I'm back from a distributor of orchard and greenhouse machines that sells through its own dealers. Their growers weed and shred prunings between rows with pedestrian machines, walking in dust and flying stones. They want a remote-controlled tracked tiller with an 800 mm flail head, 300 a year.

**Work**
- Shred at the soil's surface, and till 60 mm deep when asked.
- Travel at up to 40 m/min, on slopes up to 10 degrees.
- Run 1.5 hours at full load on one fill or charge.
- Drive in or out of a closed greenhouse for 10 minutes without exhaust.
- Lift the head 140 mm clear of the ground, over hoses and kerbs, with 30 kg of wet soil on it.

**Size**
- At most 2,050 mm long and 1,200 mm wide, for the headlands and doors.
- At most 850 mm high with the head in any position, for low branches.
- At most 550 kg, and a mean ground pressure of at most 25 kPa.

**Safety**
- The rotor must stand still within 5 s of a stop command or a lost radio signal.
- The machine must pass the thrown-object test for flail mowers in EN ISO 4254-12.

**Service**
- Dealers stock parts and testers for 48 V traction electrics and for small engines governed at 3,600 rpm. If we use either, it has to be that.
- Wearing parts must change in the yard with hand tools.
- The machine lives outdoors among wet crop, dust and stones.

**Money and making**
- They will sign if our works cost stays below 6,000 dollars.
- We are a small welding shop. There is no money for press tools or moulds, and two fitters do all the assembly.

**Design reasoning**

**What the rows ask for**

I size for 490 kg plus 30 kg of soil, 5.1 kN in all. On 10 degrees, with a rolling resistance of a tenth of the weight, the tracks must push 5,100 × (0.174 + 0.098) = 1,390 N. The frame must stand jolts of 3 g. The rotor must survive a jam and the loss of a flail.

**Power for 1.5 hours, and none of the exhaust indoors**

I allow 8.6 kW. Batteries alone would need 13 kWh. At 384 Wh and 9.6 kg each, that is 34 lead-acid batteries weighing 326 kg, so the mass limit rules them out. An engine alone can't leave a closed greenhouse without exhaust.

So an air-cooled diesel at 3,600 rpm turns the rotor and a 56 V, 70 A generator. The generator charges four 12 V, 32 Ah batteries in series, which feed the tracks and the lift. Lead-acid is heavier than lithium but suits the cost limit.

**Taking power into a head that swings**

An electric rotor would need 8,600 / 56 = 154 A, more than twice the generator's output. A hydraulic one would waste perhaps a quarter of the power. I keep the drive mechanical:

- A clutch-brake and a jaw coupling lead to a 25 mm shaft between the batteries.
- A telescopic shaft follows. Its two joints lie 55 mm either side of the lift pivot, so both bend alike and the output turns evenly.
- A 1:1 bevel box, a cross shaft and a ten-rib belt on 100 and 140 mm pulleys finish the run.

The rotor turns at 3,600 × 100 / 140 = 2,570 rpm with 23 × 1.4 = 32 N m. In a jam the clutch slips at 80 N m, which puts 112 N m on the rotor's 25 mm pulley seat, a shear stress of 37 MPa in the plain section and perhaps twice that at the keyway. The coupling is good for 95 N m. A lost flail leaves up to 1.4 kN turning with the rotor, on bearings rated at 19.5 kN each; the shaking is to be tested.

Sixteen groups of three flails swing on a 90 × 5 mm tube. They are laser-cut 6 mm C45, hardened, with both edges bevelled so that they can be turned round. Self-aligning flange bearings suit welded end plates.

**Which way the stones fly**

The tips run at 43 m/s. If they ran forward at the ground, stones would leave under the front chains, which end 98 mm up. Longer chains are no cure. Crop sweeps them back over the carrier's flange, where five links stop at radius 170 and six would reach 143, inside the 161 mm flail circle.

I therefore order the bevel box so that the flails cut downward and back. An 8 mm rubber flap closes the hood's rear almost to the ground, and bends to let mulch out.

**490 kg on soft ground**

At 550 kg the pressure limit asks for 0.216 m² of contact. Two 150 mm tracks on 790 mm between end rollers give 0.237 m². Four small tyres would give a fraction of that.

Each side has an 800 W motor on a 40:1 worm reducer, rated 75 N m and 190 N m at peak. The slope needs 1,390 × 0.095 / 2 = 66 N m. The ten-tooth sprocket moves the track 600 mm a turn, so 75 rpm gives 45 m/min. Worm reducers are lossy but cheap and compact. The motors' spring brakes hold the machine when power drops, with 4 × 40 = 160 N m a side against the slope's 42.

There is no suspension, which saves money and height. Rollers are sand-cast grey iron with turned seats, and sprockets are ductile iron with teeth as cast, so only simple patterns are needed.

**Lifting and floating**

The head weighs about 109 kg, an estimate. With soil, 139 kg at 0.4 m makes 545 N m. The cylinder's shortest lever is 111 mm, so it must pull 4.9 kN. A 40/25 cylinder at 100 bar pulls 7.7 kN. An electric spindle would lift as well, but would need a slotted link to float. Here the lowering valve stays open and the skids follow the ground.

In a 3 g jolt with the head just off the ground, where the lever is 126 mm, the cylinder must hold 3 × 545 / 0.126 = 13 kN, or 170 bar. It is rated for 160, so a larger cylinder or a shock valve must be chosen before release. Each bronze pivot bush sees 6.6 kN, or about 9 MPa.

**A frame without press tools**

Box tubes are sawn; plates are laser-cut and folded, then welded in a jig and powder coated. S235 serves nearly everywhere. The inner track plates and the lift towers are S355, because they are bent out of their plane; their stress at 3 g has still to be worked out. Shafts are C45 bar with milled keyways, and covers are 2 mm DC01.

The engine stands on a folded 5 mm bed with two 8 mm ribs beside its feet. I estimate its pitching mode at 71 to 74 Hz, above the 60 Hz of full speed. The first machine must confirm it.

**Stopping, wires and hoses**

The stop button cuts the feed of contactor, clutch and fuel valve together. Without current the clutch opens and an 8 N m spring brake acts. With roughly 0.09 kg m² felt at the crank, the rotor needs 0.09 × 377 / 8 = 4.2 s, less whatever friction helps.

Battery and generator each have an 80 A fuse. The generator could push up to 70 A into drained 32 Ah batteries and overheat them. Its regulator therefore also reads their current, from a sensor clipped round their plus lead, and holds it to the battery maker's limit. An earth bond keeps a 48 V short to the frame out of the signal grounds. Leads to the hood hang slack along its hinge line. Two hoses, bent to 50 mm radius, loop to the cylinder.

The two motor drivers are alike, and swapped signal plugs would mirror the steering and could send the machine at someone. So the right driver's socket on the control board has one pole more than the left's, and its lead is too short to reach the left driver. Steering is still tried before the hood is closed.

Engine, motors, reducers, tracks, bearings, hydraulics and radio are bought.

**Two fitters, then a dealer**

The chassis is welded first. Gearmotors, rollers and tracks follow, then engine and drive line, batteries and shelf. The head is built aside, slid into the telescopic shaft's front yoke, bolted at its pivots and pinned to the cylinder. Covers and air cleaner come last.

For service, four star knobs free the hood, which rises on gas springs. Three bolts free the belt guard's face for a look inside, and two more the whole guard for a new belt. Flails hang on M12 bolts, and the flap on seven nuts outside the hood.

**Check against the note**

- **800 mm head:** met. The flail groups stand 49.6 mm apart, so the tips sweep 15 × 49.6 + 57 = 801 mm; at 49 mm they would sweep only 792. The drum is 810 long and the hood 846 wide, which leaves room at the ends. The tracks are 894 mm over their outsides and run about 46 mm beyond the cut on each side, so passes must overlap.
- **Surface work and tilling 60 mm:** on the skids the tips run level with the soil, and with the skids unbolted they reach 70 mm. Both met for reach. At 70 the end plates' lower edges touch the soil. Whether the power suffices in hard ground is to be tested.
- **Travel:** 45 m/min for the 40 asked, met.
- **Slope:** 66 of 75 N m with the head raised, met by calculation. The skids' drag when working uphill has to be measured. Tipping is to be tested.
- **1.5 hours:** 5.5 l is 4.6 kg of fuel. At 0.28 kg/kWh it lasts 1.9 h; to be tested.
- **10 minutes without exhaust:** both tracks draw 42 A at rated load. If half of the 32 Ah is usable at that rate, they run 23 minutes; to be tested.
- **Lift:** 155 mm under the flap at full height for the 140 asked, with 4.9 of 7.7 kN used. Met.
- **Length and width:** 1,834 of 2,050 and 1,080 of 1,200 mm, met.
- **Height:** 765 of 850 mm, at the push bar with the head fully up. Met.
- **Mass:** estimated at 455 kg from machines of this class and about 490 from a tally by groups, of 550 allowed; to be weighed.
- **Ground pressure:** 20 of 25 kPa at 490 kg, met on that estimate.
- **Rotor stop:** about 4.2 of 5 s by estimate, before any delay of clutch or radio; to be tested, as is the response to a lost signal. The firmware that must then open the outputs isn't in the model yet.
- **Thrown objects:** missed until the flap is longer, and then to be tested. Direct throws meet hood, chains, flap or soil, except a few nearly level ones under the flap, which hangs 3.5 mm clear of the soil; rebounds can't be calculated. The flap must be about 10 mm longer, to trail on the soil, which still leaves 147 mm of lift. How it then bends, and whether it stays clear of the flails when the machine reverses, has to be worked out.
- **48 V and 3,600 rpm:** met.
- **Hand tools:** met for flails, skids, rotor belt and flap. The generator's belts come off only after the clutch-brake, a long job that is to be tried. So is levering the tracks off with the front axle slid back.
- **Outdoor use:** sealed ball bearings in the rollers, a closed control box and coated steel serve it; to be tested.
- **300 a year and 6,000 dollars:** not costed, nor are the two fitters' hours counted; both must be done before release. Lead-acid batteries, worm reducers, rigid tracks and tool-free plate work serve both.

Three weak spots stay open. Tracks at rated load take about 2.6 kW of the engine's 8.6; if the rest proves too little for the rotor, the engine must grow. The cylinder is overloaded in a 3 g jolt. Stones can leave under the flap. The model below doesn't have the longer flap yet, and it can't be released without it.

design.py (build123d, millimetres) builds the pieces and their assembly, and ends with product, the parts list, where each made piece names the folder of its shop programs. Its other words: bodies: what moves as one, the first standing still; joins: how the copies of a body hold; joints: a tree, each at 0 in the pose drawn; stops: copies that meet at the end of a range; loops: pins that close a linkage; couples: gears, screws, belts and cables; cables: drawn only; order: each copy with the way it comes from, and how far; show: about six seconds of the product at work; digs: goes into the ground; yearly: how many are made in a year; spec: the ratings, loads, sizes and flows of such a product; drives: what moves each axis; tools: tool points with their payload. Part 1 of 5:

FILE: design.py
"""Remote-controlled tracked tiller with an 800 mm flail head. x is forward, y to the machine's left, z up."""

from math import acos, atan2, cos, degrees, dist, hypot, pi, radians, sin, tan

from build123d import *


SIDES = (-1, 1)  # right, left
CORNERS = ((-1, -1), (1, -1), (1, 1), (-1, 1))

# Tracks: 150 x 60 x 36
TRACK_Y, TRACK_W, TRACK_LINKS = 372, 150, 36
CARCASS, TREAD_H = 14, 16
HORN_Y, HORN_W, HORN_H = 21, 12, 20
DRIVE_HOLE = (32, 26)
AXLE_X, AXLE_Z = (-295, -30, 235, 495), 100
SPROCKET, CARRIER = (5, 277), (146, 229)
ROLLER_R, CARRIER_R = 70, 82
ROLLER_W, ROLLER_GAP, ROLLER_HUB_D, ROLLER_BORE, ROLLER_DRAFT = 104, 62, 64, 40, 5
SPROCKET_R, SPROCKET_TIP_R, SPROCKET_TEETH, SPROCKET_T = 88, 101, 10, 20
SPROCKET_HUB_D, SPROCKET_HUB_W, SPROCKET_GRIP = 50, 52, 10
BALL_BORE, BALL_D, BALL_W, BALL_RING_D = 20, 47, 14, 28.6  # 6204
PRESS = 0.01
AXLE_THREAD, AXLE_COLLAR_D, AXLE_L, FRONT_AXLE_L = 16, 25, 198, 232
SPACER_D = 28
PLATE_GAP, INNER_T, OUTER_T = 136, 8, 4
INNER_Y, OUTER_Y = TRACK_Y - PLATE_GAP / 2, TRACK_Y + PLATE_GAP / 2
TRACK_PLATE = [(-315, 65), (528, 65), (528, 140), (0, 343, 58), (-315, 152)]
PLATE_WINDOW_X, PLATE_WINDOW_Z, PLATE_WINDOW = (-156, 161, 344), 142, (38, 48, 8)
LONG_WINDOW_Z, LONG_WINDOW = 183, (138, 46, 6)
SPARE_HOLE, HUB_OPENING = (-133, 231), 52
AXLE_HOLE, AXLE_SLOT_X = 16.5, (462, 511)  # 1.4 % of the track's length to take up
TENSION_BLOCK, TENSION_REAR, TENSION_ROD_L, TENSION_DEPTH = (50, 30, 20), 30, 135, 11
TENSION_LUG_X, TENSION_LUG_T = 381, 6

# Shafts and keys to DIN 6885
SHAFT_D, ROTOR_SHAFT_D = 25, 30
KEY_W, KEY_H, KEY_DEPTH, HUB_KEY_DEPTH, KEY_L, SPROCKET_KEY_L, LONG_KEY_L = 8, 7, 4, 3.3, 32, 45, 70
SLIP = 0.04
END_WASHER_D, END_WASHER_T, END_THREAD_L = 36, 4, 22
# Flange bearings: bore, flange, bolt square, flange thickness, housing height, ring outside, ring start, ring end
UCF205 = (25, 95, 70, 14, 27, 34, 1.7, 35.7)
UCF206 = (30, 108, 83, 14, 31, 40, 2.1, 40.2)

# Gearmotors: size 63 worm reducers
REDUCER_W, REDUCER_SLEEVE_L, REDUCER_PCD, REDUCER_SPIGOT, WORM_OFFSET, WORM_RATIO = 103, 112, 95, 80, 63, 40
REDUCER_RING_T, MOTOR_D, MOTOR_X = 10, 110, (95, 285)
MOTOR_PCD, MOTOR_SPIGOT, MOTOR_SHAFT_D, MOTOR_SHAFT_L, MOTOR_FLANGE_T = 130, 95, 19, 40, 12
REDUCER_Y = INNER_Y - INNER_T - REDUCER_RING_T - REDUCER_W / 2
SPROCKET_SHAFT_Y, SPROCKET_COLLAR_D, REDUCER_TAP_L = (180, 442), 32, 14
SPROCKET_COLLAR_Y = (REDUCER_Y + REDUCER_SLEEVE_L / 2, TRACK_Y - SPROCKET_HUB_W / 2)
SPROCKET_KEY_Y = (REDUCER_Y + 25, TRACK_Y)
SPROCKET_SPACER_L = OUTER_Y - UCF205[7] - TRACK_Y - SPROCKET_HUB_W / 2

# Chassis
TUBE_WALL = 3
CROSS_TUBE, CROSS_TUBE_X, CROSS_TUBE_Z = (60, 40), (-240, 100), 135
FRONT_CROSS_TUBE, FRONT_CROSS_AT, BEARER_X = (60, 30), (430, 140), 410  # the inner tension blocks slide under the front cross tube
RAIL, RAIL_Y, RAIL_X = 40, 220, (-440, 547)
RAIL_TOP = CROSS_TUBE_Z + CROSS_TUBE[1] / 2 + RAIL
DECK_T, DECK_W = 4, 460
DECK_Z = RAIL_TOP + DECK_T
BED_X, BED_W, BED_T, BED_Z = (-362, -96), 520, 5, 235
BED_RIB_Y, BED_RIB_T, BED_RIB_SNIPE = 160, 8, 10  # just outside the engine's feet, with room for a socket on their nuts
BULKHEAD_X, BULKHEAD_T, BULKHEAD_WING_Z, BULKHEAD_TOP_W = -80, 4, (425, 480), 600
UPPER_TUBE, UPPER_Y, UPPER_Z, PLUG_T = 30, 255, 450, 8
TOWER_Y, TOWER_T, TOWER_X, TOWER_TOP = 64, 12, 380, 466
BEARING_PLATE_T, BEARING_PLATE_H = 10, 104
BRIDGE_L, BRIDGE_W, BRIDGE_T, LUG_H, LUG_Y, LUG_T = 90, 190, 15, 42, 20, 8
TAIL_W, TAIL_T, TAIL_BOLT_Z = 30, 4, 320
PAN_T, PAN_W, PAN_BOLT_Y = 2, 380, 150
TAPPED_PAD, TAPPED_PAD_T = 30, 8
FRONT_PLATE_T, FRONT_BOLT = 6, (62, 162)
FRONT_PLATE = [(-240, 145, 8), (240, 145, 8), (240, 290, 20), (70, 310), (-70, 310), (-240, 290, 20)]

# Covers
COVER_T, COVER_R, BODY_W, ROOF_Z = 2, 2, 780, 680
COVER_Y = BODY_W / 2 - COVER_T
SEAM_X, SEAM_GAP, SEAM_KNEE_Z, ARCH_Z, HINGE_X, HINGE_Y = -66, 2, 644, 425, -105, 350
BROW, NOSE, NOSE_BOTTOM_Z = (421, 595), (507, 489), 268
SHOULDER_X, TAIL, TAIL_BOTTOM_Z, HEEL = -185, (-516, 468), 270, (-415, 198)
ENGINE_OPENING_W, ENGINE_OPENING_X = 530, (-137, -488)
NOSE_OPENING_W, NOSE_OPENING_TOP_W, NOSE_OPENING_S = 510, 390, (40, 110)
VENT_W = 11
SLANT_VENTS = [((15, 602), (59, 517)), ((86, 589), (127, 506)), ((310, 516), (334, 469)), ((378, 504), (403, 457))]
SIDE_WINDOW = [(148, 575, 3), (195, 492, 3), (270, 481, 3), (222, 563, 3)]
PANEL_HOLES, REAR_PANEL_HOLE = [(205, 442), (483, 320), (-49, 560)], (-293, 448)
HOOD_OPENING_S, HOOD_OPENING_Y, HOOD_OPENING, HOOD_SLOT_S, HOOD_SLOT = 385, 160, (80, 180), 328, (160, 8)  # along the hood from its ridge
KNOBS = ((-50, UPPER_Z), (445, UPPER_Z))
METER, METER_WINDOW = (350, 556), (32, 20)
HINGE_PITCH, KNUCKLE_H, ROOF_SCREW = (30, 22), 5, (-121, 35)
STRUT_HEAD, STRUT_FOOT = (110, 475), (-86, 615)  # the gas springs' arm is 45 shut and 62 open, so the hood rests shut and stays open
HOOD_OPEN, STRUT_EYE_W, STRUT_TUBE_L, STRUT_PISTON, STRUT_RESERVE, STRUT_THREAD_L = 80, 10, 165, (36, 46), 8, 7
STOP_AT, KEY_SWITCH_AT, ISOLATOR_AT = (50, 319), (105, 295), (22, -140)  # down the nose's slope, and across
TRANSMITTER_AT, AERIAL_AT, AERIAL_THREAD = (-80, 232), (-170, 370), 6.35

# Engine and drive line
CRANK_Z, ENGINE_X = 385, -160
ENGINE_FEET = [(x, y) for x in (-175, -30) for y in (-135, 135)]
AIR_CLEANER_X, AIR_CLEANER_R, INTAKE_Z = -510, 68, 600
CRANK_X, BELT_X, CLUTCH_WINDOW, CLUTCH_ARM = (-136, -46), -108, 164, 102
GENERATOR, GENERATOR_EAR, GENERATOR_PULLEY_D = (120, 555), 80, 95
COUPLING_X, COUPLING_D, COUPLING_HUB, COUPLING_GAP, SPIDER_T = 25, 65, 35, 20, 15  # jaw coupling, size 28
DRIVE_SHAFT_X, DRIVE_KEY_X = (COUPLING_X + COUPLING_GAP / 2, 465), (53, 447)
SHAFT_GUARD_D, SHAFT_GUARD_WALL, SHAFT_GUARD_L = 40, 2, 285
# V-belts: top width, height, and the pitch line's depth; grooves to ISO 4183
BELT_A, GROOVE_ANGLE, GROOVE_PITCH, GROOVE_CLEAR = (13, 8, 3), 34, 15, 4
# Ribbed belt and its grooves, PK to ISO 9982
RIBS, RIB_PITCH, RIB_ANGLE, RIB_H, RIB_BACK, RIB_GROOVE, RIB_LAND = 10, 3.56, 40, 2.4, 2.2, 3.3, 0.5
ENGINE_PULLEY_D, DRIVE_PULLEY_D, ROTOR_PULLEY_D, PULLEY_HUB_D = 112, 100, 140, 48
PULLEY_Y, PULLEY_W, ENGINE_PULLEY_W = 501, 44, 36
SHOULDER_Y, DRIVE_HUB_Y, PULLEY_SCREW_Y, PULLEY_SCREW_ANGLES = 471, 465.5, 472, (90, 180)
PULLEY_END_Y = PULLEY_Y + PULLEY_W / 2

# Lift
PIVOT, LIFT_RANGE = (550, CRANK_Z), (-21, 17)  # the pivot lies on the crank's line
WORK_LIFT = -10.4  # skids and flail tips are on the ground here; the rest of the range follows dips, or tills 70 deep with the skids unbolted
JOINT_X = (PIVOT[0] - 55, PIVOT[0] + 55)  # evenly about the pivot, so that both joints bend alike and the output turns evenly
ARM_Y, ARM_T, ARM_HOLE = 85, 10, 56
BOSS_D, BOSS_L, BUSH_D, SLEEVE_D, SLEEVE_L = 45, 28, 30, 25, 30
ANCHOR = (455, TOWER_TOP + BRIDGE_T + LUG_H)
PIN_D, EYE_W, BARREL_D, BARREL_BORE, BARREL_L, ROD_D = 20, 30, 50, 40, 222, 25
GEARBOX_PCD, GEARBOX_R = 85, 54
SHAFT_TUBE_D = 60

# Head: sizes from the rotor's axis, with the skids level
ROTOR, HEAD_TILT = (982, 236), 10
HEAD_W, END_T, SHELL_T = 846, 6, 3
END_Y = HEAD_W / 2 + END_T
SHELL_TOP, SHELL_FLAT, SHELL_R, LIP_Z, LIP_X, SHELL_REAR_Z = 176, 78, 183, 76, 264, -42
HOOD_LIP_X, LIP_BOLT, LIP_SLOT_X, LIP_SLOT = 219, (208, 380), 229, (12, 6)
CARRIER_X, CARRIER_EAR_X, CARRIER_EAR_Z, CHAIN_STOP_Z = 190, 221, 27, 40
END_HOLES, PUSH_BOLTS = [(-28, 155), (79, 132), (116, 95), (137, 74)], [(18, 155), (61, 155)]
SKID_BOLTS, CARRIER_BOLT, SKID_T, SHOE_W, SHOE_T = [(-145, -58), (127, -52), (195, 14)], (203, 42), 6, 40, 5
SHOE = [(-150, -139), (-108, -160, 60), (86, -160, 100), (208, -56)]
ARM_TOP = 265
PUSH_X, PUSH_Z, PUSH_TUBE_D, PUSH_ARM_T = 165, (212, 346), 25, 8
PUSH_HALF, PUSH_LEG, PUSH_SWEEP, PUSH_BEND_R, PUSH_WALL = 463, 88, 58, 50, 2.5
SCREEN_T, SCREEN_SLOT, SCREEN_PITCH = 2, (62, 12), (103, 29)
CHAIN_ROD, CHAIN_COUNT, CHAIN_PITCH, CHAIN_TAB_Y = (279, 74), 33, 25.3, (139.15, 417)
LINK_WIRE, LINK_PITCH, LINK_W, LINK_COUNT = 5, 26, 19, 5
FLAP_H, FLAP_T, FLAP_LEAN = 110, 8, 15  # it leans in along the skids' rear edges
FLAP_FLANGE, FLAP_EDGE, FLAP_STRIP_W, FLAP_CORNER_R = 40, 16, 30, 4
FLAP_STUD_COUNT, FLAP_STUD_PITCH, FLAP_STUD_L, FLAP_STUD_HEAD, FLAP_STUD_HOLE = 7, 130, 25, (18, 3.2), 8.4  # M8 weld screws to DIN 34817
GUARD_R, GUARD_T, GUARD_Y, GUARD_FACE_T, GUARD_STRIP = 82, 2, 546, 3, (24, 10)
GUARD_BOLT, GUARD_TABS = 160, ((20, 102), (120, -102))  # along the guard from the rotor, and across it
GREASE_PLUG = (12, 450)  # along the guard, and y
IDLER_AT, IDLER_D, IDLER_W = (131, 37), 76, 40  # it presses on the back of the upper, slack span
TENSIONER_AT, TENSIONER_D, TENSIONER_H, TENSIONER_PIN = (78, 47), 56, 40, (0, -18)
DRUM_D, DRUM_WALL, DRUM_L, HUB_L, HUB_BOSS_D, HUB_BOSS_L = 90, 5, 810, 56, 50, 16
HUB_FLANGE_T, WRAP_RING_T, WRAP_GAP = 4, 12, 2
FLAIL_R, FLAIL_PITCH, FLAIL_ANGLES = 75, 49.6, (0, 180, 90, 270, 180, 0, 270, 90) * 2
FLAIL_T, FLAIL_W, FLAIL_L, FLAIL_KNEE, FLAIL_FLARE, FLAIL_BEVEL = 6, 38, 85, 50, 30, 35
FLAIL_BEND_R, FLAIL_TOOTH, FLAIL_EDGE, FLAIL_LAND = 14, (9, 3), 24, 1
FLAIL_BUSH_D, FLAIL_BUSH_L, FLAIL_FORK, FLAIL_STEP, FLAIL_LUG_T = 18, 20.5, 21, 6.5, 6
IDLE_STUB_Y, DRIVEN_STUB_Y, CROSS_SHAFT_Y = (DRUM_L / 2 - HUB_L, 471), (DRUM_L / 2 - HUB_L, PULLEY_END_Y - 1), (20, PULLEY_END_Y)
ROTOR_KEY_Y, CROSS_KEY_Y = (DRUM_L / 2 - 20, PULLEY_Y - 2), (46, PULLEY_Y - 2)

# Electrics
BATTERY, BATTERY_X, PAIR_Y, POLE_INSET, POLE_H = (267, 77, 170), 211, 98, 20, 10
START_BATTERY, START_AT = (181, 77, 165), (-229, -210)
TRAY_T, STRAP_FOOT, STRAP_BOLT, STRAP_W, PAD_T = 2, 32, 20, 44, 4
START_FOOT, START_BOLT, START_STRAP, START_STRAP_Y, START_POLE_Y, POST_BREAKER_H = 20, 8.2, (22, 5), -14, 26, 18
SHELF_X, SHELF_W, SHELF_T, SHELF_FLANGE, SHELF_SCREW_X = (88, 400), 600, 3, (470, 30), (106, 244, 382)
SHELF_Z = UPPER_Z + UPPER_TUBE / 2 + SHELF_T
DRIVER_AT, DRIVER_PITCH = (150, 155), 150
CONTACTOR_AT, FUSE_AT, POST_AT, SMALL_PITCH = (140, 0), (300, 8), (232, 70), 64
PACK_AT, PACK_PITCH, SHELF_HOLE, GROMMET_D = (325, 175), 56, (232, 28), 20
STUD_X, RELAY_AT, REGULATOR_AT = (-16, 0, 16), (-160, 452), (-160, 405)  # relay and regulator stand on the bulkhead
BOX_AT, BOX, BOX_WALL, BOX_LID_H, BOX_BOSS_H = (310, -145), (150, 190, 60), 3, 12, 8
BOX_SCREWS, LID_SCREWS = (90, 150), (134, 174)
BOARD, BOARD_Y, BOARD_HOLES = (120, 110, 1.6), -18, (110, 100)
GLAND_Z, REAR_GLAND_Y, SIDE_GLAND_X, AERIAL_GLAND_Y, RECEIVER_AT = 45, (-70, -49, -28, -7, 14, 35), (-20, 10, 40), 56, (5, 64)

SADDLE_W, SADDLE_T, SADDLE_L, HOOD_SADDLE_H, RISER_SADDLE_H = 40, 2, 14, 16, 30
HOOD_SADDLE_S, HOOD_SADDLE_Y, RISER_SADDLE_AT = (100, 215, 330), 320, (7, 627)  # along the hood from its ridge
PLUGS = {"right driver": (-46, -38), "engine": (-46, -23), "clutch": (-46, -8), "contactor": (-46, 6), "pack": (-46, 20), "left driver": (-46, 35),
         "feed": (-24, 44), "key": (6, 44), "stop": (34, 44), "receiver": (48, -14)}
PIN_PITCH = {"VH": 3.96, "XH": 2.5, "PH": 2}  # JST series of the board's plugs

# Fasteners: across flats, head height, nut height, lock nut height; washers to ISO 7089; clearance holes
HEXAGON = {5: (8, 3.5, 4.7, 6.2), 6: (10, 4, 5.2, 7), 8: (13, 5.3, 6.8, 9.2), 10: (16, 6.4, 8.4, 11.4), 12: (18, 7.5, 10.8, 14.4), 16: (24, 10, 14.8, 19.6)}
WASHER = {8: (8.4, 16, 1.6), 10: (10.5, 20, 2), 12: (13, 24, 2.5), 16: (17, 30, 3)}
CLEAR = {4: 4.5, 5: 5.5, 6: 6.6, 8: 9, 10: 11, 12: 12.5, 16: 16.5}
PITCH = {3: 0.5, 4: 0.7, 5: 0.8, 6: 1, 8: 1.25, 10: 1.5, 12: 1.75, 16: 2}
WELD_NUT = {5: (9, 4), 6: (11, 5), 8: (14, 6.5), 10: (17, 8)}  # DIN 929


def turned(point, angle):
    """A point turned about the origin."""
    c, s = cos(radians(angle)), sin(radians(angle))
    return (point[0] * c - point[1] * s, point[0] * s + point[1] * c)


def toward(point, angle, length):
    return (point[0] + length * cos(radians(angle)), point[1] + length * sin(radians(angle)))


def heading(a, b):
    return degrees(atan2(b[1] - a[1], b[0] - a[0]))


def square(pitch_x, pitch_y=None, centre=(0, 0)):
    return [(centre[0] + i * pitch_x / 2, centre[1] + j * (pitch_y or pitch_x) / 2) for i, j in CORNERS]


def circle_of_four(pcd, centre=(0, 0)):
    return [toward(centre, 45 + 90 * k, pcd / 2) for k in range(4)]


def in_head(point):
    return turned((point[0] - ROTOR[0], point[1] - ROTOR[1]), -HEAD_TILT)


def from_head(point):
    x, z = turned(point, HEAD_TILT)
    return (ROTOR[0] + x, ROTOR[1] + z)


CROSS = (790, CRANK_Z)
HEAD_PIVOT, HEAD_CROSS = in_head(PIVOT), in_head(CROSS)
HEAD_EYE = (-168, ARM_TOP + BRIDGE_T + LUG_H)
ROD_EYE = from_head(HEAD_EYE)
GUARD_L, GUARD_ANGLE = hypot(*HEAD_CROSS), heading((0, 0), HEAD_CROSS)
HOOD_ANGLE, NOSE_ANGLE = heading((SEAM_X, ROOF_Z), BROW), heading(BROW, NOSE)
TAIL_ANGLE = heading(TAIL, (SHOULDER_X, ROOF_Z))


def on_guard(along, across=0):
    return turned((along, -across), GUARD_ANGLE)


def span(anchor, point, pivot, angle):
    """From a fixed anchor to a point that has swung about a pivot."""
    x, z = turned((point[0] - pivot[0], point[1] - pivot[1]), angle)
    return dist(anchor, (pivot[0] + x, pivot[1] + z))


CYLINDER_L, CYLINDER_ANGLE = dist(ANCHOR, ROD_EYE), heading(ANCHOR, ROD_EYE)
RAM_RANGE = [span(ANCHOR, ROD_EYE, PIVOT, lift) - CYLINDER_L for lift in LIFT_RANGE[::-1]]
WORK_RAM = span(ANCHOR, ROD_EYE, PIVOT, WORK_LIFT) - CYLINDER_L
PISTON_X, PISTON_L = 110, 24
HOOD_AXIS, STRUT_L = (HINGE_X, ROOF_Z + KNUCKLE_H), dist(STRUT_FOOT, STRUT_HEAD)
STRUT_STROKE = span(STRUT_FOOT, STRUT_HEAD, HOOD_AXIS, HOOD_OPEN) - STRUT_L


# ---------------------------------------------------------------- sketches

def rounded_edges(points, closed=True):
    """Lines through corners (x, y) or (x, y, radius)."""
    count, stops = len(points), []
    for k, (x, y, *radius) in enumerate(points):
        corner = Vector(x, y)
        if not radius or not radius[0] or (not closed and k in (0, count - 1)):
            stops.append((corner,))
            continue
        back, ahead = ((Vector(*points[i % count][:2]) - corner).normalized() for i in (k - 1, k + 1))
        half = acos(back.dot(ahead)) / 2
        run, rise = radius[0] / tan(half), radius[0] / sin(half) - radius[0]
        stops.append((corner + back * run, corner + (back + ahead).normalized() * rise, corner + ahead * run))
    edges = []
    for k, stop in enumerate(stops):
        if len(stop) == 3:
            edges.append(Edge.make_three_point_arc(*stop))
        following = stops[(k + 1) % count][0]
        if (closed or k < count - 1) and (following - stop[-1]).length > 1e-6:
            edges.append(Edge.make_line(stop[-1], following))
    return edges


def outline(points):
    face = Face(Wire(rounded_edges(points)))
    return face if face.normal_at().Z > 0 else -face


def folded(points, t, r):
    """The section of a bent sheet whose metal lies left of the line; r is the inside radius, unless a corner has its own."""
    near, far = [], []
    for k, (x, y, *own) in enumerate(points):
        before = heading(points[k - 1], points[k]) if k else heading(points[0], points[1])
        after = heading(points[k], points[k + 1]) if k < len(points) - 1 else before
        turn, inside = (after - before + 180) % 360 - 180, own[0] if own else r
        radii = (0, 0) if abs(turn) < 1e-6 else (inside + t, inside) if turn > 0 else (inside, inside + t)
        near.append((x, y, radii[0]))
        far.append((*toward((x, y), before + turn / 2 + 90, t / cos(radians(turn / 2))), radii[1]))
    return outline(near + far[::-1])


def wrap(wheels, extra=0):
    """The line of a band round wheels (x, y, radius), listed anticlockwise; one that presses on its back has a negative radius."""
    leaves = [heading(a, b) - degrees(acos((a[2] - b[2]) / dist(a[:2], b[:2]))) for a, b in zip(wheels, wheels[1:] + wheels[:1])]
    edges = []
    for k, wheel in enumerate(wheels):
        following, start = wheels[(k + 1) % len(wheels)], leaves[k - 1]
        sweep_angle = (leaves[k] - start) % (360 if wheel[2] > 0 else -360)
        edges.append(Edge.make_three_point_arc(*(toward(wheel, start + sweep_angle * f, wheel[2] + extra) for f in (0, 0.5, 1))))
        edges.append(Edge.make_line(toward(wheel, leaves[k], wheel[2] + extra), toward(following, leaves[k], following[2] + extra)))
    return Wire(edges)


def holes(points, d):
    with Locations(*points):
        Circle(d / 2, mode=Mode.SUBTRACT)


def windows(points, width, height, radius):
    with Locations(*points):
        RectangleRounded(width, height, radius, mode=Mode.SUBTRACT)


def slot(a, b, width, mode=Mode.SUBTRACT):
    with Locations(((a[0] + b[0]) / 2, (a[1] + b[1]) / 2)):
        SlotCenterToCenter(dist(a, b), width, heading(a, b), mode=mode)


def block(x, y, z, mode=Mode.ADD, radius=0, along=None):
    """A box between the given limits, with its edges along one axis, or all of them, rounded."""
    solid = Solid.make_box(x[1] - x[0], y[1] - y[0], z[1] - z[0], Plane((x[0], y[0], z[0])))
    if radius:
        solid = solid.fillet(radius, solid.edges().filter_by(along) if along else solid.edges())
    add(solid, mode=mode)


def rod(a, b, d, mode=Mode.ADD):
    """A cylinder from point to point."""
    way = Vector(b) - Vector(a)
    add(Solid.make_cylinder(d / 2, way.length, Plane(a, z_dir=way)), mode=mode)


def spin(profile, mode=Mode.ADD):
    """Revolves corners (radius, z) about z."""
    revolve(Plane.XZ * outline(profile), Axis.Z, mode=mode)


def both_ends(half):
    return half + [(r, -z, *radius) for r, z, *radius in half[::-1]]


def hub_keyway(bore, start, end):
    block((0, bore / 2 + HUB_KEY_DEPTH), (-KEY_W / 2, KEY_W / 2), (start, end), Mode.SUBTRACT)


def key_seat(d, middle, length=KEY_L):
    add(key(length).moved(Pos(d / 2 - KEY_DEPTH, 0, middle)), mode=Mode.SUBTRACT)


def end_thread(z, way):
    rod((0, 0, z), (0, 0, z + way * END_THREAD_L), 8, Mode.SUBTRACT)
    rod((0, 0, z), (0, 0, z + way * (END_THREAD_L + 4)), 6.8, Mode.SUBTRACT)


def box_section(width, height):
    with BuildSketch(mode=Mode.PRIVATE) as sketch:
        RectangleRounded(width, height, TUBE_WALL + 1)
        RectangleRounded(width - 2 * TUBE_WALL, height - 2 * TUBE_WALL, 1, mode=Mode.SUBTRACT)
    return sketch.sketch


def facet(point, angle):
    """The outside of a cover's facet: x runs along it from the point, y across the machine."""
    return Plane((point[0], 0, point[1]), x_dir=(cos(radians(angle)), 0, sin(radians(angle))), z_dir=(-sin(radians(angle)), 0, cos(radians(angle))))


# ---------------------------------------------------------------- chassis

def make_cross_tube():
    with BuildPart() as part:
        extrude(box_section(*CROSS_TUBE), INNER_Y - INNER_T, both=True)
    return part.part


def make_front_cross_tube():
    with BuildPart() as part:
        extrude(box_section(*FRONT_CROSS_TUBE), INNER_Y - INNER_T, both=True)
    return part.part


def make_tower_bearer():
    """It lies under the deck, and carries the towers' feet to the rails."""
    with BuildPart() as part:
        extrude(box_section(*CROSS_TUBE), RAIL_Y - RAIL / 2, both=True)
    return part.part


def make_rail():
    with BuildPart() as part:
        extrude(box_section(RAIL, RAIL), RAIL_X[1] - RAIL_X[0])
    return part.part


UPPER_RAIL_L = KNOBS[1][0] - UPPER_TUBE / 2 - BULKHEAD_X


def make_upper_rail():
    with BuildPart() as part:
        extrude(box_section(UPPER_TUBE, UPPER_TUBE), UPPER_RAIL_L)
    return part.part


def make_front_tube():
    with BuildPart() as part:
        extrude(box_section(UPPER_TUBE, UPPER_TUBE), COVER_Y - PLUG_T, both=True)
    return part.part


def make_tube_plug():
    with BuildPart() as part:
        with BuildSketch():
            RectangleRounded(UPPER_TUBE, UPPER_TUBE, TUBE_WALL + 1)
            holes([(0, 0)], 8)
        extrude(amount=PLUG_T)
    return part.part


STRAP_BOLTS = [(BATTERY_X + i * (BATTERY[0] / 2 + STRAP_BOLT), s * PAIR_Y) for s in SIDES for i in SIDES]
START_BOLTS = [(START_AT[0] + i * (START_BATTERY[0] / 2 + START_BOLT), START_AT[1] + START_STRAP_Y) for i in SIDES]


def make_deck():
    with BuildPart() as part:
        with BuildSketch():
            with Locations((BULKHEAD_X, 0)):
                Rectangle(RAIL_X[1] - BULKHEAD_X, DECK_W, align=(Align.MIN, Align.CENTER))
            holes(STRAP_BOLTS, CLEAR[8])
            windows([(-20, 0)], 60, 240, 15)  # clippings fall through here
        extrude(amount=DECK_T)
    return part.part


def make_engine_bed():
    with BuildPart() as part:
        section = [(BED_X[1], RAIL_TOP), (BED_X[1], BED_Z), (BED_X[0], BED_Z), (BED_X[0], RAIL_TOP)]
        extrude(Plane.XZ * folded(section, BED_T, BED_T), BED_W / 2, both=True)
        with BuildSketch(Plane.XY.offset(BED_Z)):
            with Locations(*[(ENGINE_X + x, y) for x, y in ENGINE_FEET]):
                Circle(CLEAR[10] / 2)
            with Locations(*START_BOLTS):
                Circle(CLEAR[8] / 2)
        extrude(amount=-BED_T, mode=Mode.SUBTRACT)
    return part.part


def make_bed_rib():
    """It is welded in from flange to flange and carries two of the engine's feet; its sniped corners clear the bends."""
    with BuildPart() as part:
        with BuildSketch() as sketch:
            Rectangle(BED_X[1] - BED_X[0] - 2 * BED_T, BED_Z - BED_T - RAIL_TOP, align=(Align.CENTER, Align.MIN))
            chamfer(sketch.vertices().group_by(Axis.Y)[-1], BED_RIB_SNIPE)
        extrude(amount=BED_RIB_T / 2, both=True)
    return part.part


GENERATOR_BOLTS = [toward(GENERATOR, a, GENERATOR_EAR) for a in (145, -35)]
CLUTCH_PIN = (0, CRANK_Z - CLUTCH_ARM)
BULKHEAD_SCREWS = [(y + k * SMALL_PITCH / 2, z) for y, z in (RELAY_AT, REGULATOR_AT) for k in SIDES]


def make_bulkhead():
    t, (low, high) = BULKHEAD_T, BULKHEAD_WING_Z
    foot, edge, top, roof = RAIL_Y + RAIL / 2, COVER_Y - 2 * t, BULKHEAD_TOP_W / 2, ROOF_Z - COVER_T
    half = [(foot, RAIL_TOP), (foot, low - 20), (foot + 20, low), (edge, low), (edge, high), (edge - 12, high), (top, roof - 3 * t - 8), (top, roof - 2 * t)]
    with BuildPart() as part:
        with BuildSketch(Plane.YZ.offset(BULKHEAD_X)):
            add(outline(half + [(-y, z) for y, z in half[::-1]]))
            holes([(0, CRANK_Z)], CLUTCH_WINDOW)
            holes([GENERATOR], GENERATOR_PULLEY_D + 11)
            holes(GENERATOR_BOLTS[:1], CLEAR[8])
            holes(BULKHEAD_SCREWS, CLEAR[5])
            slot(toward(GENERATOR_BOLTS[1], 55, -16), toward(GENERATOR_BOLTS[1], 55, 16), CLEAR[8])  # belt tension
            windows([(-140, 560)], 220, 140, 20)
            windows([(s * 160, 300) for s in SIDES], 100, 140, 20)
        extrude(amount=-t)
        top_flange = [(BULKHEAD_X, roof - 2 * t), (BULKHEAD_X, roof), (ENGINE_OPENING_X[0], roof)]
        extrude(Plane.XZ * folded(top_flange, t, t), top, both=True)
        for s in SIDES:
            wing = [(BULKHEAD_X - t, s * edge), (BULKHEAD_X - t, s * COVER_Y), (KNOBS[0][0] + 20, s * COVER_Y)]
            extrude(Plane.XY.offset(low) * folded(wing[::-s], t, t), high - low)
            rod((KNOBS[0][0], s * edge, KNOBS[0][1]), (KNOBS[0][0], s * COVER_Y, KNOBS[0][1]), CLEAR[8], Mode.SUBTRACT)
            rod((ROOF_SCREW[0], s * ROOF_SCREW[1], roof), (ROOF_SCREW[0], s * ROOF_SCREW[1], roof - t), CLEAR[6], Mode.SUBTRACT)
    return part.part


def make_front_plate():
    with BuildPart() as part:
        with BuildSketch():
            add(outline(FRONT_PLATE))
            holes([(s * FRONT_BOLT[0], FRONT_BOLT[1]) for s in SIDES], CLEAR[8])
        extrude(amount=FRONT_PLATE_T)
    return part.part


def make_tower():
    x, z = PIVOT
    with BuildPart() as part:
        with BuildSketch():
            add(outline([(TOWER_X, DECK_Z), (RAIL_X[1], DECK_Z), (RAIL_X[1], z - 65, 10), (x + 26, z - 30, 20), (x + 26, z + 22, 25), (ANCHOR[0] + 50, TOWER_TOP), (TOWER_X + 28, TOWER_TOP), (TOWER_X, TOWER_TOP - 24)]))
            with Locations((KNOBS[1][0], TOWER_TOP)):
                Rectangle(UPPER_TUBE + 0.4, 2 * (TOWER_TOP - UPPER_Z) + UPPER_TUBE, mode=Mode.SUBTRACT)
            holes([PIVOT], CLEAR[16])
            windows([(ANCHOR[0], 285)], 80, 100, 20)
        extrude(amount=TOWER_T / 2, both=True)
    return part.part


def make_bearing_plate():
    with BuildPart() as part:
        with BuildSketch():
            Rectangle(BEARING_PLATE_H, 2 * TOWER_Y - TOWER_T)
            holes([(0, 0)], SHAFT_GUARD_D - 2 * SHAFT_GUARD_WALL)
            holes(square(UCF205[2]), 10)
        extrude(amount=BEARING_PLATE_T)
    return part.part


def make_shaft_guard():
    """It covers the drive shaft between the batteries."""
    with BuildPart() as part:
        with BuildSketch():
            Circle(SHAFT_GUARD_D / 2)
            holes([(0, 0)], SHAFT_GUARD_D - 2 * SHAFT_GUARD_WALL)
        extrude(amount=SHAFT_GUARD_L)
    return part.part


def make_bridge():
    with BuildPart() as part:
        with BuildSketch():
            RectangleRounded(BRIDGE_L, BRIDGE_W, 6)
        extrude(amount=BRIDGE_T)
    return part.part


def make_cylinder_lug():
    with BuildPart() as part:
        with BuildSketch():
            add(outline([(-38, -LUG_H), (38, -LUG_H), (38, 8 - LUG_H), (15, 23, 18), (-15, 23, 18), (-38, 8 - LUG_H)]))
            holes([(0, 0)], PIN_D)
        extrude(amount=LUG_T / 2, both=True)
    return part.part


def make_tail_bracket():
    x = TAIL[0] + COVER_T
    with BuildPart() as part:
        section = [(x, TAIL_BOLT_Z + 18), (x, TAIL_BOTTOM_Z + 10), (RAIL_X[0] + 10, RAIL_TOP), (RAIL_X[0] + 60, RAIL_TOP)]
        extrude(Plane.XZ * folded(section, TAIL_T, TAIL_T), TAIL_W / 2, both=True)
        rod((x, 0, TAIL_BOLT_Z), (x + TAIL_T, 0, TAIL_BOLT_Z), CLEAR[8], Mode.SUBTRACT)
    return part.part


PAN_Z = CROSS_TUBE_Z - CROSS_TUBE[1] / 2
PAN_BOLTS = [(CROSS_TUBE_X[0] - (CROSS_TUBE[0] + TAPPED_PAD) / 2, s * PAN_BOLT_Y) for s in SIDES]


def make_tapped_pad():
    with BuildPart() as part:
        with BuildSketch():
            RectangleRounded(TAPPED_PAD, TAPPED_PAD, 3)
            holes([(0, 0)], 6)
        extrude(amount=TAPPED_PAD_T)
    return part.part


def saddle(depth):
    """It is welded on by its legs, and the cables are tied to it."""
    w = SADDLE_W / 2
    with BuildPart() as part:
        extrude(folded([(w, 0), (w, -depth), (-w, -depth), (-w, 0)], SADDLE_T, SADDLE_T), SADDLE_L / 2, both=True)
    return part.part


def make_hood_saddle():
    return saddle(HOOD_SADDLE_H)


def make_riser_saddle():
    return saddle(RISER_SADDLE_H)


def make_belly_pan():
    x, z = RAIL_X[1], PAN_Z - PAN_T
    with BuildPart() as part:
        section = [(PAN_BOLTS[0][0] - TAPPED_PAD / 2, z), (FRONT_CROSS_AT[0] + 45, z), (x, FRONT_BOLT[1] - 20), (x, FRONT_BOLT[1] + 18)]
        extrude(Plane.XZ * folded(section, PAN_T, PAN_T), PAN_W / 2, both=True)
        for s, bolt in zip(SIDES, PAN_BOLTS):
            rod((*bolt, z), (*bolt, PAN_Z), CLEAR[6], Mode.SUBTRACT)
            rod((x, s * FRONT_BOLT[0], FRONT_BOLT[1]), (x - PAN_T, s * FRONT_BOLT[0], FRONT_BOLT[1]), CLEAR[8], Mode.SUBTRACT)
            rod((0, s * 80, z), (0, s * 80, PAN_Z), 30, Mode.SUBTRACT)  # drain
    return part.part


# ---------------------------------------------------------------- track units

def track_plate():
    with BuildSketch(mode=Mode.PRIVATE) as sketch:
        add(outline(TRACK_PLATE))
        holes([(x, AXLE_Z) for x in AXLE_X[:3]] + [CARRIER], AXLE_HOLE)
        slot((AXLE_SLOT_X[0], AXLE_Z), (AXLE_SLOT_X[1], AXLE_Z), AXLE_HOLE)
    return sketch.sketch


def make_inner_plate():
    with BuildPart() as part:
        with BuildSketch():
            add(track_plate())
            holes([SPROCKET], 40)
            holes(circle_of_four(REDUCER_PCD, SPROCKET), CLEAR[8])
            holes([(x, CROSS_TUBE_Z - 6) for x in CROSS_TUBE_X] + [(FRONT_CROSS_AT[0], FRONT_CROSS_AT[1] - 5)], 12)  # the cross tubes drain here
        extrude(amount=INNER_T / 2, both=True)
    return part.part


def make_outer_plate_right():
    rear_foot, front_foot, front, apex, rear = (p[:2] for p in TRACK_PLATE)
    # Edge flanges, folded inward: where each starts, its direction, its length, the fold's angle and its leg
    flanges = [(rear_foot, 0, dist(rear_foot, front_foot), 45, 18), (front, heading(front, apex), 490, 90, 18),
               (toward(rear, heading(rear, apex), 290), heading(apex, rear), 290, 90, 18)]
    with BuildPart() as part:
        with BuildSketch():
            add(track_plate())
            holes([SPROCKET], HUB_OPENING)
            holes(square(UCF205[2], centre=SPROCKET), CLEAR[10])
            holes([SPARE_HOLE], 10)
            windows([(x, PLATE_WINDOW_Z) for x in PLATE_WINDOW_X], *PLATE_WINDOW)
            windows([(SPROCKET[0], LONG_WINDOW_Z)], *LONG_WINDOW)
        extrude(amount=OUTER_T)
        for start, angle, length, fold, leg in flanges:
            knee = (2 * OUTER_T * tan(radians(fold / 2)), OUTER_T)
            section = [toward(knee, -fold, leg), knee, (0, OUTER_T)]
            across = Plane((*start, 0), x_dir=(*toward((0, 0), angle - 90, 1), 0), z_dir=(*toward((0, 0), angle + 180, 1), 0))
            extrude(across * folded(section, OUTER_T, OUTER_T), -length)
    return part.part


def make_outer_plate_left():
    with BuildPart() as part:
        add(make_outer_plate_right())
        mirror(about=Plane.XY, mode=Mode.REPLACE)
    return part.part


def roller_profile(radius):
    seat, w, gap, hub = (BALL_D - PRESS) / 2, ROLLER_W / 2, ROLLER_GAP / 2, ROLLER_HUB_D / 2
    half = [(hub, gap - (radius - hub) * tan(radians(ROLLER_DRAFT)), 6), (radius, gap), (radius, w - 2), (radius - 2, w), (seat + 0.5, w), (seat, w - 0.5), (seat, w - BALL_W), (ROLLER_BORE / 2, w - BALL_W)]
    return both_ends(half)


def make_roller():
    with BuildPart() as part:
        spin(roller_profile(ROLLER_R))
    return part.part


def make_carrier_roller():
    with BuildPart() as part:
        spin(roller_profile(CARRIER_R))
    return part.part


AXLE_SHOULDER = PLATE_GAP / 2 - 0.5


def axle_profile(length):
    thread, seat, collar = AXLE_THREAD / 2, (BALL_BORE + PRESS) / 2, ROLLER_W / 2 - BALL_W
    half = [(AXLE_COLLAR_D / 2, collar), (seat, collar), (seat, AXLE_SHOULDER - 0.5), (seat - 0.5, AXLE_SHOULDER), (thread, AXLE_SHOULDER), (thread, length / 2 - 1.5), (thread - 1.5, length / 2), (0, length / 2)]
    return both_ends(half)


def make_axle():
    with BuildPart() as part:
        spin(axle_profile(AXLE_L))
    return part.part


def make_front_axle():
    with BuildPart() as part:
        spin(axle_profile(FRONT_AXLE_L))
    return part.part


def ring_profile(bore, outside, length, lead=0.4):
    a, b = bore / 2, outside / 2
    return [(a + lead, 0), (b - lead, 0), (b, lead), (b, length - lead), (b - lead, length), (a + lead, length), (a, length - lead), (a, lead)]


RINGS = {  # bore, outside, length
    "axle spacer": (BALL_BORE + 0.25, SPACER_D, (PLATE_GAP - ROLLER_W) / 2),
    "sprocket spacer": (SHAFT_D + 0.3, SPROCKET_COLLAR_D, SPROCKET_SPACER_L),
    "pivot boss": (BUSH_D, BOSS_D, BOSS_L),
    "pivot bush": (SLEEVE_D, BUSH_D + 0.06, BOSS_L),
    "pivot sleeve": (CLEAR[16], SLEEVE_D - 0.2, SLEEVE_L),  # the bush closes by 0.05 when it is pressed in
    "flail bush": (CLEAR[12], FLAIL_BUSH_D, FLAIL_BUSH_L),
}


def ring(name):
    with BuildPart() as part:
        spin(ring_profile(*RINGS[name]))
    return part.part


def make_axle_spacer():
    return ring("axle spacer")


def make_sprocket_spacer():
    return ring("sprocket spacer")


def make_tension_block():
    length, width, t = TENSION_BLOCK
    with BuildPart() as part:
        block((-TENSION_REAR, length - TENSION_REAR), (-width / 2, width / 2), (-t / 2, t / 2))
        rod((0, 0, -t), (0, 0, t), AXLE_HOLE, Mode.SUBTRACT)
        rod((-TENSION_REAR, 0, 0), (TENSION_DEPTH + 2 - TENSION_REAR, 0, 0), 8, Mode.SUBTRACT)
        rod((-TENSION_REAR, 0, 0), (TENSION_DEPTH + 6 - TENSION_REAR, 0, 0), 6.8, Mode.SUBTRACT)
    return part.part


def make_tension_lug():
    with BuildPart() as part:
        with BuildSketch():
            add(outline([(-13, 0), (13, 0), (13, 20, 3), (-13, 20, 3)]))
            slot((0, TENSION_BLOCK[2] / 2), (0, 30), 8.6)
        extrude(amount=TENSION_LUG_T / 2, both=True)
    return part.part


def sprocket_outline():
    pitch, edges = 360 / SPROCKET_TEETH, []
    for k in range(SPROCKET_TEETH):
        root, next_root = (toward((0, 0), k * pitch + a, SPROCKET_R) for a in (-8, pitch - 8))
        tooth = [root, (*toward((0, 0), k * pitch - 3.5, SPROCKET_TIP_R), 3), (*toward((0, 0), k * pitch + 3.5, SPROCKET_TIP_R), 3), toward((0, 0), k * pitch + 8, SPROCKET_R)]
        edges += rounded_edges(tooth, closed=False)
        edges.append(Edge.make_three_point_arc(tooth[-1], toward((0, 0), (k + 0.5) * pitch, SPROCKET_R), next_root))
    return Face(Wire(edges))


SPROCKET_WINDOWS = [[(*toward((0, 0), 72 * k + a, r), 6) for a, r in ((-18, 40), (-25, 72), (0, 74), (25, 72), (18, 40))] for k in range(5)]


def sprocket_web():
    """The toothed disc, drafted both ways from its middle."""
    with BuildPart(mode=Mode.PRIVATE) as part:
        extrude(sprocket_outline(), SPROCKET_T / 2, taper=2)
        for window in SPROCKET_WINDOWS:
            extrude(outline(window), SPROCKET_T / 2, taper=-2, mode=Mode.SUBTRACT)
        mirror(about=Plane.XY)
    return part.part


def make_sprocket():
    hub, end, web = SPROCKET_HUB_D / 2, SPROCKET_HUB_W / 2, SPROCKET_T / 2
    half = [(hub + 10, web), (hub + 2.2, web, 4), (hub + 2, end - SPROCKET_GRIP), (hub, end - SPROCKET_GRIP), (hub, end), (0, end)]
    with BuildPart() as part:
        add(sprocket_web())
        spin(both_ends(half))
        bore(SHAFT_D, -SPROCKET_HUB_W / 2, SPROCKET_HUB_W / 2)
        hub_keyway(SHAFT_D, -SPROCKET_HUB_W, SPROCKET_HUB_W)
    return part.part


def bore(d, start, end, lead=0.5):
    spin([(0, start), (d / 2 + lead, start), (d / 2, start + lead), (d / 2, end - lead), (d / 2 + lead, end), (0, end)], Mode.SUBTRACT)


def sprocket_shaft_profile():
    (start, end), (low, high), r, collar = SPROCKET_SHAFT_Y, SPROCKET_COLLAR_Y, (SHAFT_D - SLIP) / 2, SPROCKET_COLLAR_D / 2
    return [(0, start), (r - 1, start), (r, start + 1), (r, low), (collar, low), (collar, high), (r, high), (r, end - 1), (r - 1, end), (0, end)]


def make_sprocket_shaft():
    with BuildPart() as part:
        spin(sprocket_shaft_profile())
        for middle in SPROCKET_KEY_Y:
            key_seat(SHAFT_D, middle, SPROCKET_KEY_L)
        end_thread(SPROCKET_SHAFT_Y[0], 1)
    return part.part

def make_reducer_ring():
    with BuildPart() as part:
        with BuildSketch():
            Circle(64)
            holes([(0, 0)], REDUCER_SPIGOT + 0.4)
            for point in circle_of_four(REDUCER_PCD):
                slot(point, toward(point, heading(point, (0, 0)), 20), CLEAR[8])
        extrude(amount=REDUCER_RING_T)
    return part.part


def make_end_washer():
    with BuildPart() as part:
        with BuildSketch():
            Circle(END_WASHER_D / 2)
            holes([(0, 0)], CLEAR[8])
        extrude(amount=END_WASHER_T)
    return part.part


TRACK_WHEELS = [(*SPROCKET, SPROCKET_R), (AXLE_X[0], AXLE_Z, ROLLER_R), (AXLE_X[3], AXLE_Z, ROLLER_R), (*CARRIER, CARRIER_R)]


def track_stations(shift=0):
    """A plane at each link, on the cords: x along the track, z outward."""
    cords = wrap(TRACK_WHEELS, CARCASS / 2)
    crown = cords.param_at_point(toward(SPROCKET, 90, SPROCKET_R + CARCASS / 2))
    places = [(crown + (k + shift) / TRACK_LINKS) % 1 for k in range(TRACK_LINKS)]
    return [Plane(cords @ u, x_dir=cords % u, z_dir=(cords % u).cross(Vector(0, 0, 1))) for u in places]


def make_track():
    half, top = TRACK_W / 2, CARCASS / 2 + TREAD_H
    foot = [(-16, 15), (16, 15), (18, 42), (4, half - 1), (-24, half - 1), (-16, 44)]
    crown = [(-9, 19), (10, 19), (12, 41), (-2, half - 5), (-16, half - 5), (-9, 43)]
    lug = Solid.make_loft([Wire.make_polygon([(x, y, z) for x, y in points]) for points, z in ((foot, 2), (crown, top))], ruled=True)
    horn = Solid.extrude(Plane.XZ.offset(-HORN_W / 2) * outline([(-13, -4), (-6, -CARCASS / 2 - HORN_H), (6, -CARCASS / 2 - HORN_H), (13, -4)]), (0, -HORN_W, 0))
    drive_hole = Solid.make_box(*DRIVE_HOLE, 2 * CARCASS, Plane((-DRIVE_HOLE[0] / 2, -DRIVE_HOLE[1] / 2, -CARCASS)))
    with BuildPart() as part:
        extrude(Face(wrap(TRACK_WHEELS, CARCASS), [wrap(TRACK_WHEELS)]), half, both=True)
        add([station * lug for station in track_stations(0.5)] + [station * lug.mirror(Plane.XZ) for station in track_stations(0.25)])
        add([station * horn.moved(Pos(0, s * HORN_Y, 0)) for station in track_stations(0.5) for s in SIDES])
        add([station * drive_hole for station in track_stations()], mode=Mode.SUBTRACT)
        block((AXLE_X[0] - 60, AXLE_X[3] + 60), (-10, 0), (-half, half), Mode.SUBTRACT)  # the lugs flatten on the ground
    return part.part


# Gearmotor: the output lies along y, the motor along x.

MOTOR_BOLTS = circle_of_four(MOTOR_PCD, (0, WORM_OFFSET))


def make_reducer_case():
    w, r, flange = REDUCER_W / 2, MOTOR_D / 2, MOTOR_X[0] - MOTOR_FLANGE_T
    with BuildPart() as part:
        block((-72, 72), (-43, 43), (-72, 102), radius=14, along=Axis.Y)
        for x in (-48, -24, 0, 24, 48):
            block((x - 7, x + 7), (-43, 43), (96, 102), Mode.SUBTRACT)
        rod((0, -w, 0), (0, w, 0), 112)
        rod((0, -w - 3, 0), (0, w + 3, 0), REDUCER_SPIGOT)
        rod((70, 0, WORM_OFFSET), (flange, 0, WORM_OFFSET), 76)
        block((flange, MOTOR_X[0]), (-r, r), (WORM_OFFSET - r, WORM_OFFSET + r), radius=8, along=Axis.X)
        rod((MOTOR_X[0] - 4, 0, WORM_OFFSET), (MOTOR_X[0], 0, WORM_OFFSET), MOTOR_SPIGOT + 0.1, Mode.SUBTRACT)
        for y, z in MOTOR_BOLTS:
            rod((flange, y, z), (MOTOR_X[0], y, z), 8, Mode.SUBTRACT)
        rod((0, -w - 3, 0), (0, w + 3, 0), 40.1, Mode.SUBTRACT)
        rod((0, -16, 0), (0, 16, 0), 104, Mode.SUBTRACT)
        rod((-60, 0, WORM_OFFSET), (MOTOR_X[0], 0, WORM_OFFSET), 28.1, Mode.SUBTRACT)
        rod((MOTOR_X[0] - 62.1, 0, WORM_OFFSET), (MOTOR_X[0] - 45.9, 0, WORM_OFFSET), 44.1, Mode.SUBTRACT)  # thrust bearing
        for x, z in circle_of_four(REDUCER_PCD):
            for s in SIDES:
                rod((x, s * w, z), (x, s * (w - REDUCER_TAP_L), z), 8, Mode.SUBTRACT)
    return part.part


def make_worm_wheel():
    end = REDUCER_SLEEVE_L / 2
    with BuildPart() as part:
        spin([(SHAFT_D / 2, -end), (20, -end), (20, -15.5), (48.5, -12), (48.5, 12), (20, 15.5), (20, end), (SHAFT_D / 2, end)])
        hub_keyway(SHAFT_D, -end, end)
    return part.part


def make_motor_stator():
    length, r = MOTOR_X[1] - MOTOR_X[0], MOTOR_D / 2
    with BuildPart() as part:
        with BuildSketch(Plane.XY.offset(MOTOR_FLANGE_T)):
            Circle(r - 7)
            with PolarLocations(r - 5, 24):
                Rectangle(10, 4)
        extrude(amount=length - 62)
        with BuildSketch():
            RectangleRounded(MOTOR_D, MOTOR_D, 8)
            holes(circle_of_four(MOTOR_PCD), CLEAR[8])
        extrude(amount=MOTOR_FLANGE_T)
        rod((0, 0, -3), (0, 0, 0), MOTOR_SPIGOT)
        spin([(0, length - 50), (r, length - 50), (r, length - 40), (r - 8, length - 40), (r - 8, length, 4), (0, length)])  # end shield and brake
        block((r - 14, r + 20), (-36, 36), (35, 75), radius=4, along=Axis.X)
        rod((0, 0, 20), (0, 0, length - 55), 62, Mode.SUBTRACT)
        rod((0, 0, -3), (0, 0, length - 10), MOTOR_SHAFT_D + 0.1, Mode.SUBTRACT)
    return part.part


def make_motor_rotor():
    length, r = MOTOR_X[1] - MOTOR_X[0], MOTOR_SHAFT_D / 2
    with BuildPart() as part:
        spin([(0, -MOTOR_SHAFT_L), (r - 1, -MOTOR_SHAFT_L), (r, 1 - MOTOR_SHAFT_L), (r, 21), (30.5, 21), (30.5, length - 56), (r, length - 56), (r, length - 12), (0, length - 12)])
        block((0, r + 2.5), (-3, 3), (4 - MOTOR_SHAFT_L, -8))  # its 6 x 6 key
    return part.part


def make_worm():
    r = MOTOR_SHAFT_D / 2
    with BuildPart() as part:
        spin([(0, -150), (14, -150), (14, -62), (22, -62), (22, -46), (14, -46), (14, -5), (r + 0.01, -5), (r + 0.01, -MOTOR_SHAFT_L - 1), (0, -MOTOR_SHAFT_L - 1)])
        block((0, r + 2.8), (-3, 3), (-MOTOR_SHAFT_L, -5), Mode.SUBTRACT)
    return part.part


CAP_SEAT = 4


def bearing_housing(size):
    _, flange, bolts, t, height, ring_d, _, _ = size
    with BuildPart() as part:
        with BuildSketch():
            RectangleRounded(flange, flange, (flange - bolts) / 2)
            holes(square(bolts), 12)
        extrude(amount=t)
        spin([(0, t), (ring_d + 1, t), (ring_d - 2, height, 3), (0, height)])
        rod((0, 0, 0), (0, 0, height), ring_d + 0.1, Mode.SUBTRACT)
        rod((0, 0, 0), (0, 0, 5), ring_d + 14, Mode.SUBTRACT)
        rod((0, 0, height - CAP_SEAT), (0, 0, height), 1.5 * ring_d, Mode.SUBTRACT)
        rod((0, 0, height - CAP_SEAT), (0, 0, height - 2), 1.5 * ring_d + 1.2, Mode.SUBTRACT)
        rod((ring_d - 4, 0, t + 5), (ring_d + 10, 0, t + 5), 6)  # grease nipple
    return part.part


def bearing_insert(size):
    d, _, _, _, _, ring_d, start, end = size
    with BuildPart() as part:
        spin([(d / 2, start), (ring_d / 2, start), (ring_d / 2, end), (d / 2, end)])
        rod((0, 0, end - 4.5), (ring_d, 0, end - 4.5), 6, Mode.SUBTRACT)
    return part.part


def make_bearing_cap():
    r, height = 0.75 * UCF206[5], UCF206[4]
    with BuildPart() as part:
        spin([(r - 2, height - CAP_SEAT), (r - 0.2, height - CAP_SEAT), (r + 0.5, height - 2), (r, height - 2), (r, height), (r + 6, height), (r + 6, height + 3), (r + 3, height + 3), (r + 1, height + 24, 5), (0, height + 24), (0, height + 22), (r - 2, height + 22, 3)])
    return part.part


# ---------------------------------------------------------------- covers

def make_hood():
    section = [(NOSE[0], NOSE_BOTTOM_Z), NOSE, BROW, (SEAM_X, ROOF_Z), (HINGE_X + SEAM_GAP / 2, ROOF_Z)]
    wide, narrow, (top, knee), slope = NOSE_OPENING_W / 2, NOSE_OPENING_TOP_W / 2, NOSE_OPENING_S, dist(BROW, NOSE)
    with BuildPart() as part:
        extrude(Plane.XZ * folded(section, COVER_T, COVER_R), COVER_Y, both=True)
        with BuildSketch(facet((SEAM_X, ROOF_Z), HOOD_ANGLE)):
            with Locations((145, 0)), GridLocations(0, 52, 1, 5):
                SlotOverall(98, 14)
            with Locations(*[(HOOD_OPENING_S, s * HOOD_OPENING_Y) for s in SIDES]):
                RectangleRounded(*HOOD_OPENING, 6)
            with Locations(*[(HOOD_SLOT_S, s * HOOD_OPENING_Y) for s in SIDES]):
                SlotOverall(*HOOD_SLOT, 90)
        extrude(amount=-COVER_T, mode=Mode.SUBTRACT)
        with BuildSketch(facet(BROW, NOSE_ANGLE)):
            add(outline([(top, -narrow, 15), (top, narrow, 15), (knee, wide), (slope, wide), (slope, -wide), (knee, -wide)]))
            with Locations(STOP_AT):
                Circle(22.4 / 2)
            with Locations(KEY_SWITCH_AT):
                Circle(19.4 / 2)
            with Locations(*[(ISOLATOR_AT[0], ISOLATOR_AT[1] + s * 15) for s in SIDES]):
                Circle(CLEAR[5] / 2)
        extrude(amount=-2 * COVER_T, mode=Mode.SUBTRACT)
        block((NOSE[0] - 8, NOSE[0]), (-wide, wide), (NOSE_BOTTOM_Z, NOSE[1] + 8), Mode.SUBTRACT)
        with BuildSketch(Plane.YZ.offset(NOSE[0])):
            with Locations(*[(s * 317, 387) for s in SIDES]), GridLocations(0, 41, 1, 3):
                SlotOverall(48, VENT_W)
        extrude(amount=-COVER_T, mode=Mode.SUBTRACT)
        for x, y in HINGE_SCREWS:
            if x > HINGE_X:
                rod((x, y, ROOF_Z), (x, y, ROOF_Z - COVER_T), CLEAR[5], Mode.SUBTRACT)
    return part.part
